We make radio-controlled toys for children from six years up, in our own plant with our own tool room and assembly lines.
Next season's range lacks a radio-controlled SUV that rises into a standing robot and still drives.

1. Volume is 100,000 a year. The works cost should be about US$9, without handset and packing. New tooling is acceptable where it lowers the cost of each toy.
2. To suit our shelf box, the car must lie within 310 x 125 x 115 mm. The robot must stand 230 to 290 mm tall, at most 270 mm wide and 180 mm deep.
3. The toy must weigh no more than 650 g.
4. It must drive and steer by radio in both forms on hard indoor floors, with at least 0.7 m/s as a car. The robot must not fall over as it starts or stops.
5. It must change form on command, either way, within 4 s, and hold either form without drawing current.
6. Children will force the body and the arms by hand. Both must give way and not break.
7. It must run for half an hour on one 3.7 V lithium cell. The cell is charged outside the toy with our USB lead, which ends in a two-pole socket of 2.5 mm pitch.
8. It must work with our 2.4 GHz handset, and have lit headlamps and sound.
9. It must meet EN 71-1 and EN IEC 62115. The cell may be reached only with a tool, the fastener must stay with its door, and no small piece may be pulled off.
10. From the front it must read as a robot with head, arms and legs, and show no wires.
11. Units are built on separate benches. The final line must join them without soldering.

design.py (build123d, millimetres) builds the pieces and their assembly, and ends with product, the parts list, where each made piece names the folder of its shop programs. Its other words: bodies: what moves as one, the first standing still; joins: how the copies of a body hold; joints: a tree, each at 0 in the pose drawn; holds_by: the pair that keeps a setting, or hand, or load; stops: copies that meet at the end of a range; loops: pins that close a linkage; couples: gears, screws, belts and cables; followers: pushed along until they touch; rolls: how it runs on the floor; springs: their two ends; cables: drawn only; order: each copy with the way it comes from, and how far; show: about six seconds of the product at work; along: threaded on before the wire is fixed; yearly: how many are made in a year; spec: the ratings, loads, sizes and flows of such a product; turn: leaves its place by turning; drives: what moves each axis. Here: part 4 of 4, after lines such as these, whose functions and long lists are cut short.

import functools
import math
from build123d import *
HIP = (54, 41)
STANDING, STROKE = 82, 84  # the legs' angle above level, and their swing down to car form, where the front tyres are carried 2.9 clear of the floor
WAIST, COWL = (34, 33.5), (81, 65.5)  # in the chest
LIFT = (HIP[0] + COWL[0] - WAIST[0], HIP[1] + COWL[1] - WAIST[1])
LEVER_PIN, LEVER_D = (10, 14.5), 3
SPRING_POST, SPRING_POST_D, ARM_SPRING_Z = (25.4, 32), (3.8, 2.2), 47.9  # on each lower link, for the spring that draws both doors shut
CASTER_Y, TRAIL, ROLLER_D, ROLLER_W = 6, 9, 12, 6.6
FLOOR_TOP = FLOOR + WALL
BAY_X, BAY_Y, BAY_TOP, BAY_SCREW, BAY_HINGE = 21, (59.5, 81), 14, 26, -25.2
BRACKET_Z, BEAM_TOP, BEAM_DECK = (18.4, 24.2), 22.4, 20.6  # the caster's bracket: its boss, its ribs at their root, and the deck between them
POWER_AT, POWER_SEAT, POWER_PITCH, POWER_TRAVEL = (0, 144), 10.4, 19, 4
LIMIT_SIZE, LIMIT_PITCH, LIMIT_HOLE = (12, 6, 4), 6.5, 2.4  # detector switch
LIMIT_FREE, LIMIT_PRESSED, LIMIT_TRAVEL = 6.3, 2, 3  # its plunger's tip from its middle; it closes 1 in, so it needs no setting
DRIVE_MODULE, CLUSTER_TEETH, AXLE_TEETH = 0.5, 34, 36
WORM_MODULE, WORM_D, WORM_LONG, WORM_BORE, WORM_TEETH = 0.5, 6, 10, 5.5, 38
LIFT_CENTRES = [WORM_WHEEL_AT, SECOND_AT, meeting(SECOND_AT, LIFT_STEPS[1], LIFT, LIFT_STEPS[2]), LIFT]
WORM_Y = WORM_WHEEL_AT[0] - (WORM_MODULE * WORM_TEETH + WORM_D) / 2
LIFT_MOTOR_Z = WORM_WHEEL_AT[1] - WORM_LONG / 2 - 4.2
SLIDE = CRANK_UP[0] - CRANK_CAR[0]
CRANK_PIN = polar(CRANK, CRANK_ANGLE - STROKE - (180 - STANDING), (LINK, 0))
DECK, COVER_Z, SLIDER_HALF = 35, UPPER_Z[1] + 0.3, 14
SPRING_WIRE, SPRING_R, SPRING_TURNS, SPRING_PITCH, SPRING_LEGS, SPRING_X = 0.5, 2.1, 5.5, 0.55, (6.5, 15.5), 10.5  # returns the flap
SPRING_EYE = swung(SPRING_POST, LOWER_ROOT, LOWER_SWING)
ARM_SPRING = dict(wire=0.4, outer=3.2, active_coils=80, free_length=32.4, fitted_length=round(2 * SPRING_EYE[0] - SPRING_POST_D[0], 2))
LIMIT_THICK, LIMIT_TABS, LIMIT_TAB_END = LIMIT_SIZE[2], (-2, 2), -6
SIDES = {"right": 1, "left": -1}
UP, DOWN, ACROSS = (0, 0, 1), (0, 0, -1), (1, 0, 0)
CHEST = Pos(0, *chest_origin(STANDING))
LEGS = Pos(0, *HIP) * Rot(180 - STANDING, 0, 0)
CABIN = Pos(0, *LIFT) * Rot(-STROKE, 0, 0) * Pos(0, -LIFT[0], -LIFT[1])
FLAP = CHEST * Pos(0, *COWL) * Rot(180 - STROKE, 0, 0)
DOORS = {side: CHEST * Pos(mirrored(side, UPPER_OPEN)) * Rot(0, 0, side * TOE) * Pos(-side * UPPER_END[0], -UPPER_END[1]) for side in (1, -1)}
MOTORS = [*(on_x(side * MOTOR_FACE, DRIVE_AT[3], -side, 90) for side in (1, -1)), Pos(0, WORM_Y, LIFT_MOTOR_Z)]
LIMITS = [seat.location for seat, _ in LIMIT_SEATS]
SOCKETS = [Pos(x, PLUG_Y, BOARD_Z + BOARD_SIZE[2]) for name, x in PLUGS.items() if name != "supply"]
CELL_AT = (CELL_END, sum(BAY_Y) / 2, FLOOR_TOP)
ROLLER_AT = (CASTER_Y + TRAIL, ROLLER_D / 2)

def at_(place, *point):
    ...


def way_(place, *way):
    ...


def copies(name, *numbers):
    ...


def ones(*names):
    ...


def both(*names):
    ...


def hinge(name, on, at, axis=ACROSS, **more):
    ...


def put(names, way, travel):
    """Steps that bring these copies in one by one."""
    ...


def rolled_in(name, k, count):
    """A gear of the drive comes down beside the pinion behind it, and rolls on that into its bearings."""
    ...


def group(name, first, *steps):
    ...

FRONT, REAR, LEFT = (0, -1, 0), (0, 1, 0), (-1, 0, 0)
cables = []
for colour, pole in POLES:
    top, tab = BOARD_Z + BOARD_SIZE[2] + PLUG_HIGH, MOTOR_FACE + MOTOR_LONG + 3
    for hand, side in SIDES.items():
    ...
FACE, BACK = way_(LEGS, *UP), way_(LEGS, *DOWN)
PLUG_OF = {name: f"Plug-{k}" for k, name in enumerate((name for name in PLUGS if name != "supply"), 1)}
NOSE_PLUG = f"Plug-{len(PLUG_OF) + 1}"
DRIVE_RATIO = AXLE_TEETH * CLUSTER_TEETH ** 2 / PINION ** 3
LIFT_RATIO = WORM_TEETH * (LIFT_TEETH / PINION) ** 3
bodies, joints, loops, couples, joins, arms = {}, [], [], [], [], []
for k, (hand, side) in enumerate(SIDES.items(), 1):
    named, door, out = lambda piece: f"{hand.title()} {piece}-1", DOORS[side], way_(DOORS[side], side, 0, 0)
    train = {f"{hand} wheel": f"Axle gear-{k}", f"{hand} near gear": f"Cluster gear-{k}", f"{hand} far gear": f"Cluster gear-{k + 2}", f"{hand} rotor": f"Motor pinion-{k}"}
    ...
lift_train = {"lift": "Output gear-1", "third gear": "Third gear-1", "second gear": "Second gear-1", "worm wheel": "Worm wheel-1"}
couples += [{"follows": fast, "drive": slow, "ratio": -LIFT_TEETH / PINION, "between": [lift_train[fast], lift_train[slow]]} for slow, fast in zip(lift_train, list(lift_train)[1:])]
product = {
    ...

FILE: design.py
    "joins": [*joins, ["Supply socket-1", "Main board-1", "solder"], ["Supply plug-1", "Supply socket-1", "press"], ["Supply plug-2", "Cell socket-1", "press"],
              *(join for k in range(1, len(SOCKETS) + 1) for join in ([f"Board socket-{k}", "Main board-1", "solder"], [f"Plug-{k}", f"Board socket-{k}", "press"])),
              [NOSE_PLUG, "Lamp socket-1", "press"], ["Lamp socket-1", "Leg back-1", "press"], ["Door nut-1", "Chassis-1", "press"], ["Keeper nut-1", "Battery door-1", "press"],
              ["Worm-1", "Lift motor shaft-1", "press"], ["Cell pad-1", "Chassis-1", "glue"],
              *([*ones(a, b), "press"] for a, b in (("Caster pin", "Caster fork"), ("Clutch dog", "Lift shaft"), ("Shaft collar", "Lift shaft"), ("Crank pin", "Leg panel"), ("Waist pin", "Chest frame"), ("Cowl pin", "Chest cover"))),
              *([*ones(a, b), "glue"] for a, b in (("Waist trim", "Leg panel"), ("Groin plate", "Leg panel"), ("Grille", "Nose"), ("Bumper strip", "Chest frame"), ("Head face", "Skull")))],
    "joints": [
        hinge("lift", "base", (0, *LIFT), range=[0, STROKE]),
        hinge("legs", "base", (0, *HIP)),
        hinge("chest", "legs", at_(CHEST, 0, *WAIST)),
        hinge("head", "chest", at_(CHEST, 0, *COWL), range=[0, STROKE]),
        {"name": "slider", "type": "slide", "on": "chest", "moves": "slider", "at": at_(CHEST, 0, LEVER_PIN[1] + SLIDE, DECK + 1), "axis": list(FRONT), "range": [0, round(SLIDE, 2)]},
        *joints,
        *(hinge(name, "base", (0, *at)) for name, at in zip(list(lift_train)[:0:-1], LIFT_CENTRES)),
        hinge("lift rotor", "base", (0, WORM_Y, LIFT_MOTOR_Z), UP),
        hinge("caster", "base", (0, CASTER_Y, sum(BRACKET_Z) / 2), UP),
        hinge("roller", "caster", (0, *ROLLER_AT)),
        *({"name": name, "type": "slide", "on": "base", "moves": name, "at": at_(place, 0, LIMIT_SIZE[1] / 2, LIMIT_THICK / 2), "axis": way_(place, *FRONT), "range": [-pressed, LIMIT_TRAVEL - pressed]}
          for name, place, pressed in zip(("robot limit", "car limit"), LIMITS, (LIMIT_PRESSED, 0))),
        {"name": "power", "type": "slide", "on": "base", "moves": "power", "at": [*POWER_AT, POWER_SEAT], "axis": list(LEFT), "range": [0, POWER_TRAVEL], "holds_by": ones("Power lever", "Power switch")},
    ],
    "stops": [{"joint": "lift", "at": 0, "between": ones("Right rod", "Lift cover")}, {"joint": "lift", "at": STROKE, "between": ones("Cabin", "Rear body")}],
    "loops": [{"between": ["lift", "chest"], "at": at_(CHEST, 0, *COWL), "axis": list(ACROSS)},
              {"between": ["slider", "legs"], "type": "slot", "along": list(UP), "at": at_(LEGS, 0, *CRANK_PIN), "axis": list(ACROSS)}, *loops],
    "couples": [*couples, {"follows": "lift rotor", "drive": "worm wheel", "ratio": WORM_TEETH, "between": ones("Worm", "Worm wheel")}],
    "followers": [{"joint": "head", "between": ones("Flap", "Cabin"), "toward": 1},
                  *({"joint": name, "between": [f"Limit plunger-{k}", "Right rod-1"], "toward": -1} for k, name in enumerate(("robot limit", "car limit"), 1))],
    "springs": [{"copy": "Flap spring-1", "from": ["head", at_(FLAP, SPRING_X, -SPRING_LEGS[0], -SPRING_R)],
                 "to": ["chest", at_(CHEST, SPRING_X + SPRING_TURNS * SPRING_PITCH, COWL[0] - SPRING_R, COWL[1] - SPRING_LEGS[1])]},
                {"copy": "Arm spring-1", **{end: [f"{hand} lower link", at_(CHEST, SIDES[hand] * ARM_SPRING["fitted_length"] / 2, SPRING_EYE[1], ARM_SPRING_Z)] for end, hand in (("from", "left"), ("to", "right"))}}],
    "rolls": {"along": list(FRONT), "wheels": [["right wheel", "Tyre-1"], ["left wheel", "Tyre-2"], ["roller", "Caster roller-1"]]},
    # Each motor gives 0.0007 N m rated; at stall a wheel's gives 0.0022 N m, the lift's 0.0037. The spur trains pass 85%, the lift's worm and spurs 35%; its clutch limits it to 0.5 and 0.6 N m.
    # The lift is asked 0.3 N m, and takes 2.9 s; it runs on for 0.15 s past each limit switch, to its stop. It has no brake: its worm locks itself
    # The car runs at 0.8 m/s. While the car limit switch is open the controller gives the wheels half of that, ramped over 0.3 s: 1.3 m/s2, and the robot rocks back at 1.8.
    "drives": [{"joint": "lift", "by": ones("Lift motor", "Lift motor shaft"), "rated": min(0.5, round(0.0007 * LIFT_RATIO * 0.35, 2)), "peak": 0.6, "speed": 29, "brake": True},
               *({"joint": f"{hand} wheel", "by": [f"Motor-{k}", f"Motor shaft-{k}"], "rated": round(0.0007 * DRIVE_RATIO * 0.85, 3), "peak": round(0.0022 * DRIVE_RATIO * 0.85, 3), "speed": 2050}
                 for k, hand in enumerate(SIDES, 1))],
    # VBAT: the 3.7 V cell, through its 3 A plug and the power switch to the board's 3 A supply plug. The switch is the only stop. The cell unplugs to charge from a USB lead;
    # its protection board reads its thermistor. Mean 0.43 A, 35 minutes: wheel motors 2 x 0.16 A on a hard floor, radio 0.025, lamps 0.015, sound 0.04, a change of form a minute 0.03.
    # Peak 1.4 A as the lift starts, or 1.2 A with both wheels stalled, never together; behind 0.35 ohm of cell and leads, VBAT stays over 2.9 V until the cell is spent.
    # VBAT feeds three bridge chips (DRV8837, 1.8 A, with brake, interlock and thermal cut-out): left motor, right motor and lift motor, each on its own plug and pair of 26 AWG leads.
    # The controller brakes a wheel for 0.1 s before it reverses it. A 0.35 A resettable fuse lies in each wheel motor's lead; the lift motor, which its clutch keeps turning at 0.6 A, is cut after 7 s.
    # 2.5 V, 30 mA, from a regulator on VBAT feeds the voice chip and the radio controller, whose inputs are the robot and car limit switches, a plug and a pair of 30 AWG leads each.
    # The speaker (a transistor, behind 10 ohm: 0.44 W at most) and both headlamps (a transistor, 15 mA) are on VBAT; their pairs cross the left hip.
    # The lamps' pair ends in a socket on the leg back; the nose's own pair crosses the waist and plugs in there.
    # Hot-melt holds those pairs where they enter the leg panel and the chest, and isn't drawn
    "cables": cables,
    "order": [
        *(group(f"motor {k}", motor, put([gear], way_(MOTORS[k - 1], *UP), 12)) for k, (*motor, gear) in enumerate((
            ("Motor-1", "Motor shaft-1", "Motor pinion-1"), ("Motor-2", "Motor shaft-2", "Motor pinion-2"), ones("Lift motor", "Lift motor shaft", "Worm")), 1)),
        group("clutch", ["Lift shaft-1"], put(["Stop clip-1"], way_(CABIN, *REAR), 8), put(["Clutch dog-1"], LEFT, 22), put(ones("Output gear", "Clutch spring", "Shaft collar"), ACROSS, 32)),
        group("lift gearbox", ["Lift case-1"], put([*copies("Lift gear shaft", 1, 2, 3), "@clutch", "Third gear-1", "@motor 3", "Worm wheel-1", "Second gear-1", "Lift cover-1", *copies("Lift cover screw", 1, 2, 3, 4)], ACROSS, 35),
              put([*([f"Limit switch-{k}", f"Limit plunger-{k}"] for k in (1, 2)), *copies("Limit screw", 1, 2), "Right rod-1"], ACROSS, 10), put(["Left rod-1"], LEFT, 10), put(copies("Shaft clip", 1, 2), way_(CABIN, *REAR), 8)),
        *(group(f"{hand} axle", [f"Rear axle-{k}"], put([f"Axle gear-{k}"], (-side, 0, 0), 15)) for k, (hand, side) in enumerate(SIDES.items(), 1)),
        *(group(name, [f"Drive gear shaft-{k}"], put([f"Cluster gear-{2 * k - 1}"], ACROSS, 20), put([f"Cluster gear-{2 * k}"], LEFT, 20)) for k, name in enumerate(("near gears", "far gears"), 1)),
        group("battery door", ["Battery door-1"], put(["Keeper nut-1"], UP, 6)),
        group("board", ["Main board-1"], put([[*copies("Board socket", *range(1, len(SOCKETS) + 1)), "Supply socket-1"]], UP, 6)),
        group("cell plugs", ["Cell socket-1"], put(["Supply plug-2"], REAR, 12)),
        group("caster", ["Caster fork-1"], put(["Caster roller-1"], DOWN, 15), put(["Caster pin-1"], ACROSS, 15)),
        *arms,
        group("legs", ["Leg panel-1"], put([*ones("Waist trim", "Groin plate"), *both("thigh", "knee"), "Breast plate-1", *both("rib clip")], FACE, 20),
              put([*ones("Speaker", "Leg back", "Lamp socket"), *copies("Groin screw", 1, 2), *copies("Breast screw", 1, 2)], BACK, 20)),
        group("nose", ["Nose-1"], put(["Grille-1", *both("fog trim", "reflector", "lens")], FRONT, 20), put(copies("LED", 1, 2), REAR, 10)),
        group("head", ["Flap-1"], put(ones("Skull", "Head screw", "Head face"), way_(FLAP, *UP), 25)),
        {"put": ["Chassis-1"]}, *put(["Door nut-1"], UP, 12), *put(["Cell pad-1"], DOWN, 12),
        *put([["Power switch-1", "Power lever-1"], "Drive case-1", "@motor 1", "@motor 2"], UP, 60),
        rolled_in("@far gears", 2, CLUSTER_TEETH), rolled_in("@near gears", 1, CLUSTER_TEETH), *(rolled_in(f"@{hand} axle", 0, AXLE_TEETH) for hand in SIDES),
        *put(["Drive cover-1", *copies("Drive screw", 1, 2, 3, 4), "@board", *copies("Board screw", 1, 2), PLUG_OF["left motor"], PLUG_OF["right motor"], "Supply plug-1",
              "@lift gearbox", *copies("Lift foot screw", 1, 2, 3, 4), PLUG_OF["lift motor"], PLUG_OF["robot limit"], PLUG_OF["car limit"]], UP, 60),
        *put(["Hip tower-1", *copies("Tower screw", 1, 2, 3, 4), "Foot cover-1"], UP, 70),
        *put([*copies("Switch screw", 1, 2), *copies("Foot screw", 1, 2), "@caster"], DOWN, 20), *put(["Caster screw-1"], UP, 20),
        *put(["@legs"], UP, 40), *put(["Hip pin-1"], ACROSS, 20), *put(["Hip pin-2"], LEFT, 20), *put([PLUG_OF["speaker"], PLUG_OF["lamps"]], UP, 20),
        *put(["Rear body-1"], UP, 160), *put(copies("Body screw", 1, 2, 3, 4), DOWN, 60),
        *put(["@right rear wheel"], ACROSS, 20), *put(["@left rear wheel"], LEFT, 20),
        *put(["Cabin-1"], way_(CABIN, *UP), 50), *put(copies("Rod screw", 1, 2, 3, 4), way_(CABIN, *DOWN), 12),
        *put(["Chest frame-1"], UP, 20), *put(["Waist pin-1"], ACROSS, 25),
        *put(["Slider-1"], UP, 20), *put(["Crank pin-1"], ACROSS, 20), *put([*both("lower link", "upper link"), "Arm spring-1"], UP, 20),
        {"put": ["Chest cover-1"], "path": [[0, 0, 3], [0, -90, 0]]}, *put(copies("Chest screw", 1, 2, 3, 4), UP, 25),
        *put(["@head"], way_(FLAP, *REAR), 30), *put(["Flap spring-1"], FRONT, 90), *put(["Cowl pin-1"], ACROSS, 55),
        *put(["@nose"], FRONT, 90), *put(copies("Nose screw", 1, 2), DOWN, 20), *put([NOSE_PLUG], BACK, 10), *put(["Bumper strip-1"], FRONT, 15),
        *put(["@right arm"], way_(DOORS[1], *ACROSS), 30), *put(["@left arm"], way_(DOORS[-1], *LEFT), 30), *put(copies("Upper link pin", 1, 2), UP, 12), *put(copies("Lower link pin", 1, 2), DOWN, 12),
        *put(["Cell-1", "@cell plugs"], DOWN, 20),
        {"put": ["@battery door"], "turn": {"at": [BAY_HINGE, CELL_AT[1], FLOOR_TOP], "axis": list(REAR), "angle": 8}, "path": [[2.9, 0, -0.4], [0, 0, -10]]},
        *put(["Door screw-1"], DOWN, 14),
    ],
    "show": [{"light": True, "seconds": 0.2}, {"move": {"roll": 120}, "seconds": 0.6}, {"move": {"lift": STROKE}, "seconds": 2.9}, {"move": {"roll": 0}, "seconds": 0.5}, {"move": {"lift": 0}, "seconds": 2.9}],
    "spec": {"size": [254, 152, 254], "grams": 550, "volts": 3.7, "run_hours": 0.5},
}
